Sheet-metal workers, roofers and ventilation fitters cut outlines, tight curves and short straight lines by hand, often with the other hand holding the sheet. They need right-cutting tin snips that work in one hand for most of a day. The sheet is thin steel, sometimes stainless, and usually oily.

The snips must open by themselves after each stroke. They must stay shut in a tool pouch and be freed with the thumb of the hand that holds them. They live in damp vans and on building sites, get dropped, and are oiled now and then. The joint between the jaws must be adjustable with ordinary hand tools as it wears. The snips mate with no other equipment.

Hand forces are taken with an 85 mm wide hand at the rear end of the grips.

| Target or limit | Value |
|---|---|
| Yearly volume | 30,000 |
| Hardest sheet | 1.2 mm steel of 600 MPa; 1.0 mm stainless |
| Cutting edge | at least 30 mm long |
| Hand force in 1.2 mm sheet, deep in the jaws | 90 N at most |
| Hand force in 1.2 mm sheet, at the tips | 250 N at most |
| Hard squeeze without lasting set | 300 N |
| Length, shut | 280 mm at most |
| Mass | 500 g at most |
| Cost at the works gate | 15 dollars at most |

---

**What the sheet asks of the hand**

Edges that cross at an angle φ cut only a short triangle of sheet at a time. With a shear strength of 0.8 × 600 = 480 MPa and φ near 18.5°, the force is 1.2² × 480 / (2 × tan 18.5°), or about 1,000 N. Stainless of 1.0 mm and 700 MPa needs less, about 840 N, but wears the edge faster.

A deep cut lies about 20 mm from the jaws' pivot and the tips lie 48 mm from it. The two cases are therefore 20 Nm and 48 Nm at the jaws. The third case is the 300 N squeeze.

**Two levers in series, inside 280 mm**

| Choice | Alternative, at the brief's limits | Why it loses |
|---|---|---|
| Two lever stages | One pivot: 280 − 48 − 43 leaves a 189 mm hand arm | 106 N deep in the jaws and 254 N at the tips, before friction |
| Convex edges | Straight edges in the same jaws | Their angle falls from 28° to 8°; at 8° the sheet needs about 2,500 N, or 500 N of hand force at the tips |
| Folded sheet handles | Solid forged handles of the same outline | 57 g more each (8 × 8.8 × 102.5 mm of steel), which takes 455 g to about 568 g |
| Forged blades | Blades milled from plate | The stepped tail needs plate 11 to 13 mm thick, most of it cut away |

Two blades cross at a centre bolt, and two handles cross at a handle rivet 23.5 mm behind it when open. Each handle carries one blade's tail on a pin 33 mm from the handle rivet and 54 mm from the bolt. The hand's centre is 140 mm behind the handle rivet.

- Deep in the jaws, open, the handles' 17° slant shortens the hand's arm to 140 × cos 17° − 27 × sin 17° = 126 mm: 126 × 49.6 / (26.1 × 20) = 12.0, so 1,000 N takes about 84 N.
- At the tips, shut: 140 × 52.4 / (31.1 × 48) = 4.9, so it takes about 205 N.

The handles close by 35° together and the jaws by just under 20°. That carries the crossing point from the throat to the tips, which then overlap by about 1 mm.

**Edges that keep their angle and hold oily sheet**

Both edges are crowned to R200, so they cross at 17 to 20° over nearly the whole cut. At 20° they push the sheet forward unless friction exceeds tan 10° = 0.18, and oil gives about 0.1. The lower edge therefore has 38 teeth at 0.8 mm pitch, 0.2 mm deep.

The upper jaw's shear face leans 0.05 mm over the shear plane at the tip, so from about 21 mm out the edges bear on each other where they cross. The lower jaw falls away behind a ground land about 2 mm wide, and the offcut can curl past.

**Blades in two planes, handles in one**

The blades pass each other face to face, but handles in two planes would twist the tool in the hand. Each tail therefore steps through the shear plane and ends as a 7.4 mm tongue centred on it, inside an 8 mm wide channel. This step decides for forging. The ground faces run out in round reliefs (R4 at the tail, R2.5 at the throat), because sharp corners there would sit where the blade bends most.

**A bolt that takes up wear**

At a 300 N squeeze, 20 mm from the bolt, the jaw carries 3,600 N and the tail pin 300 × 126 / 26.1 = 1,450 N. The bolt takes their sum, 5,050 N. Over an 8.46 mm shank that is 90 MPa in shear.

The plain shank runs 3 mm past the shear plane, which keeps the thread out of it. The bolt is screwed into the lower blade until the play is gone, and a thin nut locks it. It can travel 0.5 mm further as the faces wear.

**One handle stamping, used twice**

The cost limit argues against separate left and right handles. Both ears of the handle are stepped 1.1 mm the same way, so a second copy, turned over, interleaves with the first at 0.2 mm clearance. One set of dies makes 60,000 a year.

The handle is a 12 mm wide channel of 2 mm sheet. Where the plain channel begins, 300 N gives 26,550 Nmm × 7.6 mm / 1,060 mm⁴ = 190 MPa nominal, against a yield of 355 MPa. Noses in front of the rivet stop the opening and lugs on the inner edges, beside the tail pins, stop the closing.

**Opening by itself, staying shut**

A torsion coil round the handle rivet presses the two tails apart. It gives 280 Nmm open and about 725 Nmm shut, or 2 and 5 N at the hand. A sleeve carries the coil and spaces the inner ears.

The latch swings on one tail pin and hooks a post that is the other tail pin. No extra holes are needed, and the spring itself holds the hook.

**Pieces and processes**

| Piece | Material | Process and what it asks of the shape |
|---|---|---|
| Blades | tool steel O1 | drop forged, tempered tough, machined, edge induction hardened; 8° draft, 1.1 mm stock |
| Centre bolt | 23MnB4 | headed, thread rolled, hardened, ground; a neck between thread and shank |
| Handles (2) | S355MC | progressive die, then ears trimmed and both walls pierced in line; folds of 1.6 mm inside radius need this cold-forming grade |
| Handle rivet | C10C | cold headed, nickel plated |
| Catch post, latch rivet | 23MnB4, unhardened | cold headed, blackened |
| Spring | spring steel wire | coiled, stress relieved |
| Sleeve | sintered steel | pressed, sintered |
| Latch | C45 | blanked, hardened |
| Grips (2) | TPE | injection moulded over a side core; draft |

Bought: an M8 × 1 thin nut with the outside sizes of ISO 4035, an M6 wave washer to DIN 137 and three M3 washers to ISO 7089. All three rivets have a thin tenon that is spun over on a washer, so setting does not clamp the joints.

**Order of assembly**

1. Lay the blades together, screw in the bolt until the play is gone, and lock the nut.
2. Put the spring on its sleeve between the nested handles, then set the handle rivet.
3. Pinch the spring's legs and slide the handles over the tails.
4. Set the catch post. Add the wave washer and latch, and set the latch rivet.
5. Push on the grips, oil the joints and make a test cut.

**Check against the brief**

| Target | Verdict |
|---|---|
| 30,000 a year | Forging, dies and moulds suit it; cycle times are still to be worked out |
| 1.2 mm steel, 1.0 mm stainless | Forces worked out above; edge wear and tight curves to be tested |
| Edge 30 mm | Met: 34 mm upper, 35 mm lower |
| 90 N deep in the jaws | Open: 84 N and 2 N for the spring leave 4 N for friction, which must be worked out, then tested. Longer grips would help; 27 mm of length is free |
| 250 N at the tips | About 210 N with the spring, before friction; to be tested with it |
| 300 N without set | Not met on paper: the channel holds, but the R1 corners where the handle's back begins are estimated at 460 to 510 MPa, over yield within 0.5 mm of the edge. At 1.7 MPa per newton, 0.2% of plastic strain in about 4 mm³ of steel leaves 1.7 × 0.002 × 4 = 0.014 mm of set at the hand, and the brief allows none. Each cut at the tips also puts about 350 MPa there. Before release the corners need a larger radius, a fatigue sum and a test |
| 280 mm long | Met: 253 mm |
| 500 g | Not shown: 455 g is a budget, and the pieces' masses must be summed from the model |
| 15 dollars | Not costed; served by the shared handle stamping and standard bought parts. Pieces, tooling and assembly must be priced before release |
| Opens by itself | To be tested; a dry or overtightened joint will open sluggishly |
| Latch worked by the thumb, shut in a pouch | To be tested; the spring loads the hook with 725 / 31.1 = 23 N |
| Joint adjustable with hand tools | Met: a screwdriver and a 13 mm spanner, with 0.5 mm of travel |
| Damp and drops | To be tested; the blades are bare steel, the spring, sleeve, latch and its pins only blackened, and all rely on oil. If they rust, they need a better coating |

Other trade-offs:
- Open, the grips span about 134 mm at the hand's centre, which is wide for a small hand. Work in one hand for most of a day is therefore not shown: it needs hand trials, and a smaller opening angle if they fail.
- The parked latch rests on only 0.4 mm of an ear's edge, enough for a thumb's push and no more. A drop may carry it past, so a deeper stop has yet to be drawn.
- The wave washer is squeezed to within 0.2 mm of flat.
- The solid finger guards lengthen the moulding cycle.

design.py (build123d, millimetres) builds the pieces and their assembly, and ends with product, the parts list, where each made piece names the folder of its shop programs. Its other words: bodies: what moves as one, the first standing still; joins: how the copies of a body hold; joints: a tree, each at 0 in the pose drawn; after: joints that move first; holds_by: the pair that keeps a setting, or hand, or load; flexible: thin and springy; stops: copies that meet at the end of a range; loops: pins that close a linkage; springs: their two ends; order: each copy with the way it comes from, and how far; show: about six seconds of the product at work; stands: false if it is held, hung or bolted down; set: formed after fitting; yearly: how many are made in a year; spec: the ratings, loads, sizes and flows of such a product.

FILE: design.py
from math import dist, radians, sqrt, tan

from build123d import *


# Linkage. The centre bolt stands on the z axis; a piece's heights count from the shear plane.
SHEAR_Z = 14
PIVOT = (23.5, 0)  # handle rivet
OPEN, SQUEEZE = 17, 35  # each handle's angle to the x axis, and the angle by which the pair closes
PIN = (31, 12)  # tail pin, along and across its handle
PIN_HOLE, PIN_D = 5, 4.9
HANDLE_PLACE = Pos(*PIVOT) * Rot(0, 0, OPEN)
TAIL_X, TAIL_Y, _ = (HANDLE_PLACE * Pos(*PIN)).position

# Blades, each drawn with its shear face down and its tail toward -y.
BLADE_T, TONGUE_T = 7.5, 7.4
DRAFT, STOCK, EDGE_R = 8, 1.1, 1  # of the forging
CROWN_R, RUN_OUT = 200, 3  # the edges are convex, to keep their angle to each other, and run out straight in the throat
WEDGE = 75  # between flank and shear face
LAND_W, RIB_SLOPE = 2, 0.7  # the lower jaw falls away from a narrow land, which is forged as a rib
TOOTH_PITCH, TOOTH_DEPTH, TOOTH_ANGLE, TEETH = 0.8, 0.2, 82, 38  # the lower edge's serration runs out in the flank
SET, SET_FROM = 0.05, 21  # the upper jaw bows over the shear plane, from SET_FROM before the bolt, and so presses on the lower edge
STEP_ANGLE, STEP_FOOT, STEP_SLOPE = -56, 14.5, 40  # the tail steps through the shear plane
RELIEF_AT, RELIEF_R, RELIEF_DEPTH = 12, 4, 0.1  # the ground face runs out in a round relief, which blends into the step
THROAT_R = 2.5  # each jaw's flank is ground for its length from the tip, and runs out in a round throat, which blends into the boss
RAMP_FROM, RAMP_TO, RAMP_R = 5.5, 23, 20  # the back falls to the tongue
SEAT_X, SEAT_Y, SEAT_ANGLE, SEAT_R = 8.1, -11.4, -36.5, 6  # seat for the handle's wall
FLOOR_R = 0.5  # round the floors of seat and recess
PAD_D, PAD_TOP = 15, 9  # on the lower blade's back, for the nut
# Boss and tail: x, y, corner radius
TAIL = [(2, -17.4, 30), (20, -25, 50), (55.6, -26.7, 5.8), (55.6, -14.5, 5.8), (15.8, -13.5, 10),
        (10.2, -3, 15), (9.5, 5, 8), (0, 11.5, 8), (-7, 5, 5)]
# Rows of a forged jaw: from the tip along the edge, width, shear side, parting, back.
UPPER = dict(tip=(-47.7, -5.8), throat=(-12.3, -4.3), flank=34.7, root=(-15.4, -1.7, 2.2), fullness=(1.5, 1.3, 3, 3), crest=0.42, set=SET, jaw=[
    (0, 1.3, -1.3, 0.6, 1.9), (3, 4.1, -1.3, 0.6, 3.5), (8, 7.8, -1.3, 0.6, 5.1), (16, 12.6, -1.3, 0.6, 6.6), (24, 16.1, -1.3, 0.6, 7.2),
    (32, 17.8, -1.3, 0.6, 7.5), (40, 18.4, -1.3, 0.6, 8.3), (46, 17, -1.3, 0.6, 9.8), (51, 12.2, -1.3, 0.6, 10.5)])
LOWER = dict(tip=(-42.7, 20.4), throat=(-12, 2.6), flank=35.9, root=(-13.2, 3.6, 2.2), fullness=(2, 2, 4, 0.6), crest=0.4, set=0, jaw=[
    (0, 1.6, 0.3, 1.1, 2.3), (3, 4.4, 0.3, 1.9, 3.6), (8, 8.5, 0.3, 3.3, 5.3), (14, 11.6, 0.3, 4.4, 6.6), (21, 13.8, 0.3, 4.9, 7.3),
    (29, 15.5, 0.3, 4.4, 7.8), (37, 16.6, 0.3, 3.3, 7.9), (45, 16.2, 0.3, 3, 7.1), (52, 9.8, 0.3, 3, 5.5)])

# Centre bolt, M8 x 1: screwed into the lower blade until no play is left, and jammed by a thin nut to ISO 4035.
BOLT_HEAD_D, BOLT_HEAD_H, RECESS_D = 12.2, 2.5, 12.5
BOLT_HOLE, BOLT_D, BORE_CHAMFER = 8.5, 8.46, 0.3
PILOT, TAKE_UP = 3, 0.5  # the plain shank runs on into the lower blade, and can be screwed further as the faces wear
THREAD, PITCH, NUT_AF, NUT_H, NUT_CHAMFER = 8, 1, 13, 4, 0.8
SLOT_W, SLOT_DEPTH = 1.2, 1.5  # for a screwdriver, in the bolt's end
HEAD_SEAT, PILOT_BORE, ROLL_D = BLADE_T - BOLT_HEAD_H, PILOT + PITCH + TAKE_UP, THREAD - 0.65 * PITCH
SHANK_END, THREAD_TOP, BOLT_END = (-HEAD_SEAT - depth for depth in (PILOT, PILOT + PITCH, SHEAR_Z))

# Handle: one stamping, used twice. x runs along it from the handle rivet, y outward.
SHEET, BEND_R, HANDLE_W = 2, 1.6, 12
BACK_X, BACK_Y, LIP = 28, 23.5, 25  # the back begins at BACK_X; before it, LIP degrees of each bend remain
INNER_Y, WAIST, WAIST_R, SHOULDER_X, WINDOW_R = 2.2, (45.5, 9.9), 14, 17, 1
HEEL, END_X, END_Y = (148, 15.5), 168, 18.5  # the walls taper to the heel, and then to the end in the grip's tip
BARBS, BARB_L, BARB_H = (139, 127, 115), 5, 0.4  # on the walls' edges; they bite into the grip
EAR_D, EAR_FREE_D, EAR_STEP, EAR_ROOT_R = 17.4, 16.8, 1.1, 1.5
INNER_EAR_D = 13  # the inner ear is trimmed smaller, so that the coil's end passes beside it
NOSE, LUG = 11.1, (30.5, 37.5)  # the noses butt when open, the lugs when shut
SHUT = SQUEEZE / 2 - OPEN  # the lugs' angle on the handle
TRIM = 0.1  # the stop faces stand back by what the trimming may leave on them
WALL_TOP, EAR_TOP = HANDLE_W / 2, HANDLE_W / 2 + EAR_STEP

# Grips. Rows: along, from and to across, half thickness. A guard's rows run outward; a nick steps the hollow side of the curved end.
GRIP_DRAFT, GRIP_FULLNESS, GUARD_FULLNESS, MOUTH_CHAMFER = 1.5, 4, 2.2, 0.7
POCKET_DRAFT = 0.5  # the pocket narrows, so the soft grip is stretched over the handle
POST_GRIP = dict(
    body=[(52.5, 8, 27, 8.5), (58, 8.3, 27.2, 8.5), (72, 9, 27.5, 8.5), (90, 10, 27.5, 8.5), (110, 10.6, 27.4, 8.5), (128, 11, 27.2, 8.5),
          (142, 11.5, 27.2, 8.3), (153, 12.3, 27.8, 8), (161, 13.3, 30.3, 7.7), (167.5, 15, 32.5, 6.7),  # thinner where no core reaches
          (172.5, 17.2, 35.3, 5.3), (178, 21, 37.3, 4.5), (182, 25, 37, 3.9), (184.5, 29, 35, 2.6), (185.2, 31, 33.5, 1.2)],
    guard=[(22, 79, 104, 6), (26, 80, 99, 6), (29.5, 81.5, 93.5, 6), (33, 82, 90.5, 5.5), (36, 83, 89, 4.3), (37.5, 84.5, 87.5, 2)],
    nick=[(153, 28.5), (161.5, 29.5), (162, 33)],
    panel=(56, 104, 13, 23.5, 8))  # sunk field: from and to along, from and to across, height of its floor
LATCH_GRIP = dict(
    body=[(55, 8.7, 28, 8.5), (70, 9, 27.7, 8.5), (90, 9, 27.3, 8.5), (110, 9, 27.2, 8.5), (128, 9, 27.2, 8.5), (142, 9.2, 27.2, 8.3),
          (153, 9.8, 27.5, 8), (161, 10.2, 27.7, 7.7), (167.5, 9.3, 27.5, 6.7),  # thinner where no core reaches
          (172.5, 7.8, 26.8, 5.3), (178, 6.3, 24.5, 4.5), (182, 6, 20.8, 3.9), (184.5, 7.5, 16, 2.6), (185.2, 9.5, 13, 1.2)],
    guard=[(17, 65, 78, 7.8), (25, 62.5, 81, 9.4), (30, 64.5, 75, 10.2), (35, 65.4, 73.7, 10.6), (39.5, 66.2, 73, 10.8),
           (42.7, 67, 72.3, 10.5), (44.2, 68.5, 71, 9.3)],
    nick=[(153, 9.3), (163, 11), (163.5, 8)])

# Latch. Its outline runs from the rivet along x: x, y, corner radius.
LATCH_T, LATCH_R, LATCH_HOLE = 2, 6.4, 6.1
LATCH_ANGLE, LATCH_SWING = 110, (-35, 4.8)
LATCH = [(0, -LATCH_R, 0), (2, -LATCH_R, 20), (9, -5.7, 40), (17.2, -6.8, 3), (21.4, 2.3, 2.9), (28.1, 1.7, 2.9), (25.7, -7.1, 1.2),
         (33.5, -5.2, 12), (43, 1, 3), (29, 7, 14), (14.5, 4.6, 40), (2, LATCH_R, 12), (0, LATCH_R, 0)]
WASHER_D, WASHER_BORE, WASHER_T, WASHER_GAP = 12, 6.4, 0.5, 0.7  # DIN 137 wave washer, squeezed from 1.6 to brake the latch
LATCH_TOP = WASHER_GAP + LATCH_T

# Rivets. Each shank ends in a shoulder, and only its tenon is spun over, on a washer to ISO 7089: the joint stays free.
DOME_D, DOME_H, DOME_PLAY = 8.2, 2.8, 0.2
CAP_D, CAP_H, SHOULDER_D = 7.6, 1.8, 5.9
NECK_TOP = LATCH_TOP + 0.5  # the post's neck leaves room over the hook; it has no waist
TENON_D, SET_D, SET_H = 3.1, 4.6, 1.2
BURR_D, BURR_BORE, BURR_T = 7, 3.2, 0.5
DOME_GRIP = 2 * EAR_TOP + DOME_PLAY
# Half sections of the heads: r, z, corner radius.
DOME = [(0, DOME_H, 0), (DOME_D / 2, DOME_H, DOME_H - 0.1), (DOME_D / 2, 0, 0), (PIN_D / 2, 0, 0)]
LATCH_CAP, POST_CAP = ([(0, z + CAP_H + 0.3, 0), (CAP_D / 2, z + CAP_H, 0.6), (CAP_D / 2, z, 0.2),
                        (SHOULDER_D / 2, z, 0), (SHOULDER_D / 2, 0, 0), (PIN_D / 2, 0, 0)] for z in (LATCH_TOP, NECK_TOP))

# Opening spring, of music wire: its legs lie in the channels and press the eyes of the blades' tails apart. Closing winds it tighter.
WIRE, COIL_R, COIL_PITCH, COILS = 1.8, 8.1, 1.82, 2
LEG, LEG_ANGLE, PRELOAD = 32, 11.3, 22
SLEEVE_D, SLEEVE_BORE, SLEEVE_H = 13, 5.1, 5.7  # the coil's arbor, between the inner ears
WRAP = 360 * COILS + 180 - 2 * LEG_ANGLE
SPRING_RISE = WRAP / 360 * COIL_PITCH


def polar(radius, angle):
    point = Vector(radius, 0).rotate(Axis.Z, angle)
    return point.X, point.Y


def rounded(corners):
    """A face from corners (x, y, radius)."""
    with BuildSketch(mode=Mode.PRIVATE) as sketch:
        with BuildLine():
            Polyline([corner[:2] for corner in corners], close=True)
        make_face()
        for x, y, radius in corners:
            if radius:
                fillet(sketch.vertices().sort_by_distance((x, y))[0], radius)
    face = sketch.face()
    return face if face.normal_at().Z > 0 else -face


def section(x, y0, y1, z0, parting, z1, fullness, lean, crest=0.5, land=None):
    """Four conic quarters across x, widest at the parting. Fullness 0.7 is an ellipse, 4 nearly square. Below, a rib of stock runs from y0 to land."""
    top, middle = (y0 + crest * (y1 - y0), z1), ((y0 + y1) / 2, z0)
    below = [middle, middle] if land is None else [(land - RIB_SLOPE, -STOCK), (land, z0)]
    edges = [] if land is None else [Edge.make_line(*[(x, *point) for point in below])]
    for y, way, (end, z), weight in zip((y0, y1, y0, y1), (1, -1, 1, -1), [top, top, *below], fullness):
        inset = min(abs(z - parting) * tan(radians(lean)), abs(end - y) / 2)
        edges.append(Edge.make_bezier((x, y, parting), (x, y + way * inset, z), (x, end, z), weights=[1, weight, 1]))
    return Face(Wire(edges))


def turned(corners):
    """A round piece from its half section: r, z, corner radius."""
    with BuildPart(mode=Mode.PRIVATE) as part:
        revolve(Plane.XZ * rounded(corners), Axis.Z)
    return part.part


def edge_plane(blade):
    """Origin at the tip, x along the cutting edge."""
    return Plane(blade["tip"], x_dir=Vector(blade["throat"]) - Vector(blade["tip"]), z_dir=(0, 0, 1))


def edge_point(blade, x, inset=0):
    """A point of the crowned edge, in the edge's plane."""
    half = dist(blade["tip"], blade["throat"]) / 2
    return x, sqrt(CROWN_R ** 2 - half ** 2) - sqrt(CROWN_R ** 2 - (x - half) ** 2) + inset


def rise(blade, angle):
    """The way up a face that stands on the edge at this angle."""
    across, up = polar(1, angle)
    return edge_plane(blade).y_dir * across + Vector(0, 0, up)


def throat_centre(blade):
    """The centre of the round throat, in the edge's plane."""
    _, y = edge_point(blade, dist(blade["tip"], blade["throat"]) - RUN_OUT, RELIEF_DEPTH - THROAT_R)
    return blade["flank"], y


def serration():
    return [edge_point(LOWER, 1 + k * TOOTH_PITCH / 2, k % 2 * TOOTH_DEPTH) for k in range(2 * TEETH + 1)]


def set_slope(blade):
    return blade["set"] / (-Vector(blade["tip"]).rotate(Axis.Z, -STEP_ANGLE).Y - SET_FROM)


def jaw_section(blade, x, width, low, parting, high):
    edge = edge_point(blade, x)[1]
    land = edge + min(LAND_W, 0.7 * width) if low > 0 else None
    return section(x, edge - STOCK - parting * tan(radians(DRAFT)), width, low, parting, high, blade["fullness"], DRAFT, blade["crest"], land)


def forging(blade):
    """A blade as it leaves the dies, with stock on shear face, edge and tongue."""
    parting, tongue, far = blade["jaw"][-1][3], TONGUE_T / 2 + STOCK, 60
    outline = Pos(0, 0, parting) * rounded([blade["root"], *TAIL])
    with BuildPart(mode=Mode.PRIVATE) as part:
        for height, way in (BLADE_T + STOCK - parting, 1), (tongue + parting, -1):
            with BuildPart() as half:
                extrude(outline, height, dir=(0, 0, way))
                draft(half.faces().filter_by(lambda f: abs(f.normal_at().Z) < 0.1), Plane((0, 0, parting), z_dir=(0, 0, way)), DRAFT)
        back = [(-far, BLADE_T, 0), (RAMP_FROM, BLADE_T, RAMP_R), (RAMP_TO, tongue, RAMP_R), (far, tongue, 0), (far, far, 0), (-far, far, 0)]
        extrude(Plane.XZ * rounded(back), far, both=True, mode=Mode.SUBTRACT)
        walls = part.faces().filter_by(lambda f: 0 < f.normal_at().Z < 0.5)
        fillet(walls.edges().filter_by(lambda e: e.bounding_box().min.Z > parting + 0.5), EDGE_R)
        with BuildSketch(Plane.XZ.rotated((0, 0, STEP_ANGLE))), Locations((STEP_FOOT, -STOCK)):
            Polygon((0, 0), (-far, 0), (-far, -far), polar(far, -STEP_SLOPE), align=None)
        extrude(amount=far, both=True, mode=Mode.SUBTRACT)
        loft([edge_plane(blade) * jaw_section(blade, *row) for row in blade["jaw"]])
        split(bisect_by=Plane.XY.offset(BLADE_T), keep=Keep.BOTTOM)
        if blade is LOWER:
            top = PAD_TOP + STOCK
            add(turned([(0, top, 0), (PAD_D / 2, top, EDGE_R), (PAD_D / 2 + (top - tongue) * tan(radians(DRAFT)), tongue, 0), (0, tongue, 0)]))
    return part.part


def machined_blade(blade, hole):
    far, length = 70, dist(blade["tip"], blade["throat"])
    with BuildPart(mode=Mode.PRIVATE) as part:
        add(forging(blade))
        with BuildSketch(Plane.YZ.rotated((0, 0, STEP_ANGLE)).offset(RELIEF_AT)):  # shear face
            Polygon((-far, -2 * STOCK), (far, -2 * STOCK), (far, 0), (-SET_FROM, 0), (-far, set_slope(blade) * (SET_FROM - far)), align=None)
        extrude(amount=-far, mode=Mode.SUBTRACT)
        with BuildSketch(Plane.XZ.rotated((0, 0, STEP_ANGLE))), Locations((RELIEF_AT, RELIEF_DEPTH - RELIEF_R)):  # relief
            Circle(RELIEF_R)
        extrude(amount=far, both=True, mode=Mode.SUBTRACT)
        split(bisect_by=Plane.XY.offset(-TONGUE_T / 2))
        with BuildPart(mode=Mode.SUBTRACT) as seat:
            x, y = polar(far, SEAT_ANGLE)
            outline = rounded([(SEAT_X, far, 0), (SEAT_X, SEAT_Y, SEAT_R), (SEAT_X + x, SEAT_Y + y, 0), (SEAT_X + x, far, 0)])
            extrude(Pos(0, 0, TONGUE_T / 2) * outline, BLADE_T)
            fillet(seat.edges().group_by(Axis.Z)[0], FLOOR_R)
        with BuildSketch(edge_plane(blade)):  # flank and throat
            with BuildLine():
                crown = ThreePointArc(*[edge_point(blade, x) for x in (-3, length / 2, length - RUN_OUT)])
                Polyline(crown @ 1, (blade["flank"], (crown @ 1).Y), (blade["flank"], -6), (-3, -6), crown @ 0)
            make_face()
            with Locations(throat_centre(blade)):
                Circle(THROAT_R)
        extrude(amount=10, dir=rise(blade, WEDGE), both=True, mode=Mode.SUBTRACT)
        Hole(hole / 2)
        with Locations((TAIL_X, -TAIL_Y)):
            Hole(PIN_HOLE / 2)
    return part.part


def make_upper_blade():
    with BuildPart() as part:
        add(machined_blade(UPPER, BOLT_HOLE))
        mouth = BOLT_HOLE / 2 + BORE_CHAMFER
        add(turned([(0, HEAD_SEAT - mouth, 0), (mouth, HEAD_SEAT, 0), (RECESS_D / 2, HEAD_SEAT, FLOOR_R), (RECESS_D / 2, PAD_TOP, 0), (0, PAD_TOP, 0)]),
            mode=Mode.SUBTRACT)
    return part.part


def make_lower_blade():
    with BuildPart() as part:
        add(machined_blade(LOWER, THREAD))
        split(bisect_by=Plane.XY.offset(PAD_TOP), keep=Keep.BOTTOM)
        Cylinder(BOLT_HOLE / 2, 2 * PILOT_BORE, mode=Mode.SUBTRACT)
        teeth = serration()
        with BuildSketch(edge_plane(LOWER)):
            Polygon((teeth[0][0], -3), (teeth[-1][0], -3), *reversed(teeth), align=None)
        extrude(amount=3, dir=rise(LOWER, TOOTH_ANGLE), both=True, mode=Mode.SUBTRACT)
    return part.part


def bolt_top(shank):
    """Half section of head and shank."""
    return [(0, BOLT_HEAD_H, 0), (BOLT_HEAD_D / 2, BOLT_HEAD_H, 0.4), (BOLT_HEAD_D / 2, 0, FLOOR_R),
            (shank / 2, 0, BORE_CHAMFER), (shank / 2, SHANK_END, 0), (ROLL_D / 2, SHANK_END, 0.4)]


def make_centre_bolt():
    with BuildPart() as part:
        add(turned([*bolt_top(BOLT_D), (ROLL_D / 2, THREAD_TOP, 0), (THREAD / 2, THREAD_TOP, 0), (THREAD / 2, BOLT_END, 0), (0, BOLT_END, 0)]))
        with Locations((0, 0, BOLT_END)):
            Box(THREAD, SLOT_W, 2 * SLOT_DEPTH, mode=Mode.SUBTRACT)
    return part.part


def make_lock_nut():
    with BuildPart() as part:
        Cylinder(NUT_AF / 2 + 1.5 * NUT_CHAMFER, NUT_H, align=(Align.CENTER, Align.CENTER, Align.MIN))
        chamfer(part.edges().filter_by(GeomType.CIRCLE), NUT_CHAMFER, 1.5 * NUT_CHAMFER, reference=part.faces().filter_by(GeomType.CYLINDER)[0])
        with BuildSketch():
            RegularPolygon(NUT_AF / 2, 6, major_radius=False)
        extrude(amount=NUT_H, mode=Mode.INTERSECT)
        Hole(THREAD / 2)
    return part.part


def handle_wall():
    """A wall's edges (x, y, corner radius): the inner one from the end to the ear, and the front one from the ear to the back."""
    slope = (HEEL[1] - WAIST[1]) / (HEEL[0] - WAIST[0])
    barbs = [(x + dx, WAIST[1] + slope * (x + dx - WAIST[0]) - dy, 0) for x in BARBS for dx, dy in ((BARB_L, 0), (0, BARB_H), (0, 0))]
    butt, *lug = [(x, y + TRIM) for x, y in (polar(NOSE, 180 - OPEN), polar(LUG[0], SHUT), polar(LUG[1], SHUT))]
    inner = [(END_X, END_Y, 1), (*HEEL, 0), *barbs, (*WAIST, WAIST_R), (*lug[1], 1), (*lug[0], 1), (29, INNER_Y, 1)]
    front = [(*butt, 0), (-11, 8.8, 3), (SHOULDER_X, BACK_Y, 0)]
    return inner, front


def wall_outline(ear_d):
    inner, front = handle_wall()
    with BuildSketch(mode=Mode.PRIVATE) as outline:
        add(rounded([*inner, (0, INNER_Y, 0), (0, TRIM, 0), *front, (SHOULDER_X, BACK_Y + 1, 0), (END_X, BACK_Y + 1, 0)]))
        Circle(ear_d / 2)
        fillet(outline.vertices().sort_by_distance((ear_d / 2, INNER_Y))[0], EAR_ROOT_R)
    return outline.sketch


def unpierced_handle():
    outline = wall_outline(EAR_FREE_D)
    with BuildPart(mode=Mode.PRIVATE) as part:
        with BuildSketch(Plane.YZ) as channel:
            Rectangle(2 * BACK_Y, HANDLE_W)
            fillet(channel.vertices().group_by(Axis.X)[-1], BEND_R + SHEET)
            with Locations((-SHEET, 0)):
                RectangleRounded(2 * BACK_Y, HANDLE_W - 2 * SHEET, BEND_R, mode=Mode.SUBTRACT)
        extrude(amount=END_X, both=True)
        extrude(outline, HANDLE_W, both=True, mode=Mode.INTERSECT)
        y, z = BACK_Y - SHEET - BEND_R, WALL_TOP - SHEET - BEND_R
        dz, dy = polar(2 * SHEET, LIP)
        with BuildSketch(Plane.YZ.offset(BACK_X)):  # window for the blade's tail
            Polygon((y, -z), (y + dy, -z - dz), (BACK_Y + 1, -z - dz), (BACK_Y + 1, z + dz), (y + dy, z + dz), (y, z), align=None)
        extrude(amount=-BACK_X, mode=Mode.SUBTRACT)
        corners = part.edges().filter_by(GeomType.LINE).filter_by(Plane.YZ).filter_by_position(Axis.X, BACK_X - 0.1, BACK_X + 0.1)
        fillet(corners.filter_by(Axis.Z, reverse=True), WINDOW_R)
        # Both ears are half-sheared the same way, so that two handles interleave.
        Cylinder(EAR_D / 2, HANDLE_W, mode=Mode.SUBTRACT)
        with BuildSketch(*[Plane.XY.offset(side * (WALL_TOP - SHEET / 2) - EAR_STEP) for side in (1, -1)]):
            Circle(EAR_D / 2)
            add(outline, mode=Mode.INTERSECT)
        extrude(amount=SHEET / 2, both=True)
        with BuildSketch():  # trim of the inner ear
            add(outline)
            add(wall_outline(INNER_EAR_D), mode=Mode.SUBTRACT)
        extrude(amount=WALL_TOP, mode=Mode.SUBTRACT)
    return part.part


def make_handle():
    with BuildPart() as part:
        add(unpierced_handle())
        with Locations((0, 0), PIN):
            Hole(PIN_HOLE / 2)
    return part.part


def grip_body(grip):
    def rib(x, y0, y1, z, fullness=GRIP_FULLNESS):
        return section(x, y0, y1, -z, 0, z, [fullness] * 4, GRIP_DRAFT)

    mouth, c = grip["body"][0], MOUTH_CHAMFER
    with BuildPart(mode=Mode.PRIVATE) as part:
        loft([rib(*row) for row in grip["body"]])
        loft([rib(mouth[0] - c, mouth[1] + c, mouth[2] - c, mouth[3] - c), rib(*mouth)])
        loft([Rot(0, 0, 90) * rib(y, -x1, -x0, z, GUARD_FULLNESS) for y, x0, x1, z in grip["guard"]])
        with BuildSketch():
            Polygon(*grip["nick"], align=None)
        extrude(amount=HANDLE_W, both=True, mode=Mode.SUBTRACT)
        if "panel" in grip:
            x0, x1, y0, y1, z = grip["panel"]
            with BuildSketch(Plane.XY.offset(z)), Locations((x0, y0)):
                RectangleRounded(x1 - x0, y1 - y0, 1, align=Align.MIN)
            extrude(amount=1, mode=Mode.SUBTRACT)
    return part.part

def pocket(grip):
    """The room for the handle."""
    ribs = []
    for x, y0 in WAIST, HEEL, (END_X + 0.5, END_Y):
        close = max(x - grip["body"][0][0], 0) * tan(radians(POCKET_DRAFT))
        y1, z, r = BACK_Y - close, WALL_TOP - close, min(BEND_R + SHEET, (BACK_Y - y0) / 2)
        ribs.append(Plane.YZ.offset(x) * rounded([(y0, -z, 0.5), (y1, -z, r), (y1, z, r), (y0, z, 0.5)]))
    return loft(ribs, ruled=True, mode=Mode.PRIVATE)


def moulded_grip(grip):
    with BuildPart() as part:
        add(grip_body(grip))
        add(pocket(grip), mode=Mode.SUBTRACT)
    return part.part


def make_post_grip():
    return moulded_grip(POST_GRIP)


def make_latch_grip():
    return moulded_grip(LATCH_GRIP)


def rivet_top(head, grip):
    """Half section of head and shank, down to the tenon's root."""
    return [*head, (PIN_D / 2, -grip, 0), (TENON_D / 2, -grip, 0)]


def rivet(head, grip):
    """A rivet as set."""
    z = -grip - BURR_T
    return turned([*rivet_top(head, grip), (TENON_D / 2, z, 0), (SET_D / 2, z, 0), (SET_D / 2, z - SET_H, 0.8), (0, z - SET_H, 0)])


def make_handle_rivet():
    return rivet(DOME, DOME_GRIP)


def make_latch_rivet():
    return rivet(LATCH_CAP, HANDLE_W)


def make_catch_post():
    return rivet(POST_CAP, HANDLE_W)


def make_latch():
    with BuildPart() as part:
        with BuildSketch():
            Circle(LATCH_R)
            add(rounded(LATCH))
        extrude(amount=LATCH_T)
        Hole(LATCH_HOLE / 2)
    return part.part


def washer(d, bore, thickness):
    with BuildPart() as part:
        Cylinder(d / 2, thickness, align=(Align.CENTER, Align.CENTER, Align.MIN))
        Hole(bore / 2)
    return part.part


def make_wave_washer():
    return washer(WASHER_D, WASHER_BORE, WASHER_T)


def make_rivet_washer():
    return washer(BURR_D, BURR_BORE, BURR_T)


def spring_leg(side):
    """A leg's centre line, from the coil to its tip on a blade's tail."""
    return Rot(0, 0, side * LEG_ANGLE) * Edge.make_line(*[(x, side * COIL_R, -side * SPRING_RISE / 2) for x in (0, LEG)])


def make_spring():
    coil = Rot(0, 0, 90 + LEG_ANGLE) * Edge.make_helix(COIL_PITCH, SPRING_RISE, COIL_R, (0, 0, -SPRING_RISE / 2))
    path = Wire([spring_leg(1), coil, spring_leg(-1)])
    with BuildPart() as part:
        with BuildSketch(Plane(path @ 0, z_dir=path % 0)):
            Circle(WIRE / 2)
        sweep(path=path, is_frenet=True)
    return part.part


def make_sleeve():
    with BuildPart() as part:
        Cylinder(SLEEVE_D / 2, SLEEVE_H)
        Hole(SLEEVE_BORE / 2)
    return part.part


MIDDLE, FLIP = Pos(0, 0, SHEAR_Z), Rot(180, 0, 0)
PIVOT_AT = Vector(*PIVOT, SHEAR_Z)
POST_AT, LATCH_AT = (Vector(TAIL_X, y, SHEAR_Z + WALL_TOP) for y in (TAIL_Y, -TAIL_Y))
UP, DOWN = [0, 0, 1], [0, 0, -1]

if __name__ == "__main__":
    handle, burr = make_handle(), make_rivet_washer()
    assembly = Compound(children=[
        MIDDLE * make_upper_blade(),  # Upper blade-1
        MIDDLE * FLIP * make_lower_blade(),  # Lower blade-1
        MIDDLE * Pos(0, 0, HEAD_SEAT) * make_centre_bolt(),  # Centre bolt-1
        MIDDLE * Pos(0, 0, -PAD_TOP - NUT_H) * make_lock_nut(),  # Lock nut-1
        MIDDLE * HANDLE_PLACE * handle,  # Handle-1
        MIDDLE * FLIP * HANDLE_PLACE * handle,  # Handle-2
        MIDDLE * HANDLE_PLACE * make_post_grip(),  # Post grip-1
        MIDDLE * FLIP * HANDLE_PLACE * make_latch_grip(),  # Latch grip-1
        Pos(PIVOT_AT) * Pos(0, 0, DOME_GRIP / 2) * make_handle_rivet(),  # Handle rivet-1
        Pos(PIVOT_AT) * make_spring(),  # Spring-1
        Pos(PIVOT_AT) * make_sleeve(),  # Sleeve-1
        Pos(POST_AT) * make_catch_post(),  # Catch post-1
        Pos(LATCH_AT) * make_latch_rivet(),  # Latch rivet-1
        Pos(LATCH_AT) * make_wave_washer(),  # Wave washer-1
        Pos(LATCH_AT) * Pos(0, 0, WASHER_GAP) * Rot(0, 0, LATCH_ANGLE) * make_latch(),  # Latch-1
        Pos(PIVOT_AT) * Pos(0, 0, -DOME_GRIP / 2 - BURR_T) * burr,  # Rivet washer-1
        Pos(POST_AT) * Pos(0, 0, -HANDLE_W - BURR_T) * burr,  # Rivet washer-2
        Pos(LATCH_AT) * Pos(0, 0, -HANDLE_W - BURR_T) * burr,  # Rivet washer-3
    ])

product = {
    "name": "Compound-leverage figure snips",
    "yearly": 30000,
    "pieces": {
        "Upper blade": {"folder": "upper_blade", "material": "tool steel O1", "finish": "#8f8e88 steel"},
        "Lower blade": {"folder": "lower_blade", "material": "tool steel O1", "finish": "#8f8e88 steel"},
        "Centre bolt": {"folder": "centre_bolt", "material": "bolt steel 23MnB4", "finish": "zinc steel"},
        "Lock nut": {"bought": "ISO4035 M8x1"},
        "Handle": {"folder": "handle", "material": "structural steel S355MC", "finish": "nickel"},
        "Post grip": {"folder": "post_grip", "material": "TPE", "finish": "#dc3a24 plastic"},
        "Latch grip": {"folder": "latch_grip", "material": "TPE", "finish": "#dc3a24 plastic"},
        "Handle rivet": {"folder": "handle_rivet", "material": "cold-heading steel C10C", "finish": "nickel", "set": True},
        "Spring": {"folder": "spring", "material": "spring steel", "finish": "blackened steel", "flexible": True},
        "Sleeve": {"folder": "sleeve", "material": "sintered steel", "finish": "blackened steel"},
        "Catch post": {"folder": "catch_post", "material": "bolt steel 23MnB4", "finish": "blackened steel", "set": True},
        "Latch rivet": {"folder": "latch_rivet", "material": "bolt steel 23MnB4", "finish": "blackened steel", "set": True},
        "Wave washer": {"bought": "DIN137 M6"},  # drawn flat; its waves fill the gap under the latch
        "Rivet washer": {"bought": "ISO7089 M3"},
        "Latch": {"folder": "latch", "material": "steel C45", "finish": "blackened steel"},
    },
    "bodies": {
        "lower blade": ["Lower blade-1", "Centre bolt-1", "Lock nut-1"],
        "upper blade": ["Upper blade-1"],
        "post handle": ["Handle-1", "Post grip-1", "Catch post-1", "Handle rivet-1", "Spring-1", "Sleeve-1", "Rivet washer-1", "Rivet washer-2"],
        "latch handle": ["Handle-2", "Latch grip-1", "Latch rivet-1", "Wave washer-1", "Rivet washer-3"],
        "latch": ["Latch-1"],
    },
    "joins": [
        ["Post grip-1", "Handle-1", "press"], ["Latch grip-1", "Handle-2", "press"],  # stretched on, over the barbs
        ["Handle rivet-1", "Rivet washer-1", "stake"], ["Catch post-1", "Rivet washer-2", "stake"], ["Latch rivet-1", "Rivet washer-3", "stake"],
    ],
    "joints": [
        {"name": "tail", "type": "hinge", "on": "lower blade", "moves": "post handle", "at": POST_AT, "axis": UP},
        {"name": "squeeze", "type": "hinge", "on": "post handle", "moves": "latch handle", "at": PIVOT_AT, "axis": UP, "range": [0, SQUEEZE]},
        {"name": "jaw", "type": "hinge", "on": "lower blade", "moves": "upper blade", "at": [0, 0, SHEAR_Z], "axis": UP},
        {"name": "latch", "type": "hinge", "on": "latch handle", "moves": "latch", "at": LATCH_AT, "axis": UP, "range": LATCH_SWING,
         "after": {"squeeze": SQUEEZE}, "holds_by": ["Wave washer-1", "Latch-1"]},
    ],
    "loops": [{"between": ["upper blade", "latch handle"], "at": LATCH_AT, "axis": UP}],
    "stops": [
        {"joint": "squeeze", "at": 0, "between": ["Handle-1", "Handle-2"]},
        {"joint": "squeeze", "at": SQUEEZE, "between": ["Handle-1", "Handle-2"]},
        {"joint": "latch", "at": LATCH_SWING[0], "between": ["Latch-1", "Catch post-1"]},
        {"joint": "latch", "at": LATCH_SWING[1], "between": ["Latch-1", "Handle-2"]},
    ],
    "springs": [{"copy": "Spring-1", "from": ["lower blade", PIVOT_AT + spring_leg(1) @ 1], "to": ["upper blade", PIVOT_AT + spring_leg(-1) @ 1]}],
    "order": [
        {"put": ["Lower blade-1"]},
        {"put": ["Upper blade-1"], "from": UP, "travel": 20},
        {"put": ["Centre bolt-1"], "from": UP, "travel": 25},
        {"put": ["Lock nut-1"], "from": DOWN, "travel": 10},
        {"group": "spring", "steps": [{"put": ["Sleeve-1"]}, {"put": ["Spring-1"], "from": UP, "travel": 10}]},
        {"group": "handles", "steps": [
            {"put": ["Handle-1"]},
            {"put": ["@spring"], "from": [*polar(1, OPEN - 90), 0], "travel": 40},
            {"put": ["Handle-2"], "from": [0, -1, 0], "travel": 40},
            {"put": ["Handle rivet-1"], "from": UP, "travel": 25},
            {"put": ["Rivet washer-1"], "from": DOWN, "travel": 10},
        ]},
        {"put": ["@handles"], "from": [1, 0, 0], "travel": 60},  # the spring's legs are pinched to pass between the tails
        {"put": ["Catch post-1"], "from": UP, "travel": 25},
        {"put": ["Rivet washer-2"], "from": DOWN, "travel": 10},
        {"put": ["Wave washer-1"], "from": UP, "travel": 10},
        {"put": ["Latch-1"], "from": UP, "travel": 10},
        {"put": ["Latch rivet-1"], "from": UP, "travel": 25},
        {"put": ["Rivet washer-3"], "from": DOWN, "travel": 10},
        {"put": ["Post grip-1"], "from": [*polar(1, OPEN), 0], "travel": 125},
        {"put": ["Latch grip-1"], "from": [*polar(1, -OPEN), 0], "travel": 125},
    ],
    "show": [
        {"move": {"squeeze": SQUEEZE}, "seconds": 0.9}, {"move": {"squeeze": 0}, "seconds": 0.7},
        {"move": {"squeeze": SQUEEZE}, "seconds": 0.9}, {"move": {"latch": LATCH_SWING[0]}, "seconds": 1.3},
        {"move": {"latch": 0}, "seconds": 1.3}, {"move": {"squeeze": 0}, "seconds": 0.9},
    ],
    "stands": False,
    # 1.2 mm steel of 600 MPa takes about 1000 N, 20 mm from the bolt.
    "spec": {"grams": 455, "loads": [{"joint": "squeeze", "newtons": 300}],
             "work": [{"drive": "squeeze", "by": "hand", "out": "jaw", "travel": 19, "newtons": 20000}]},
}
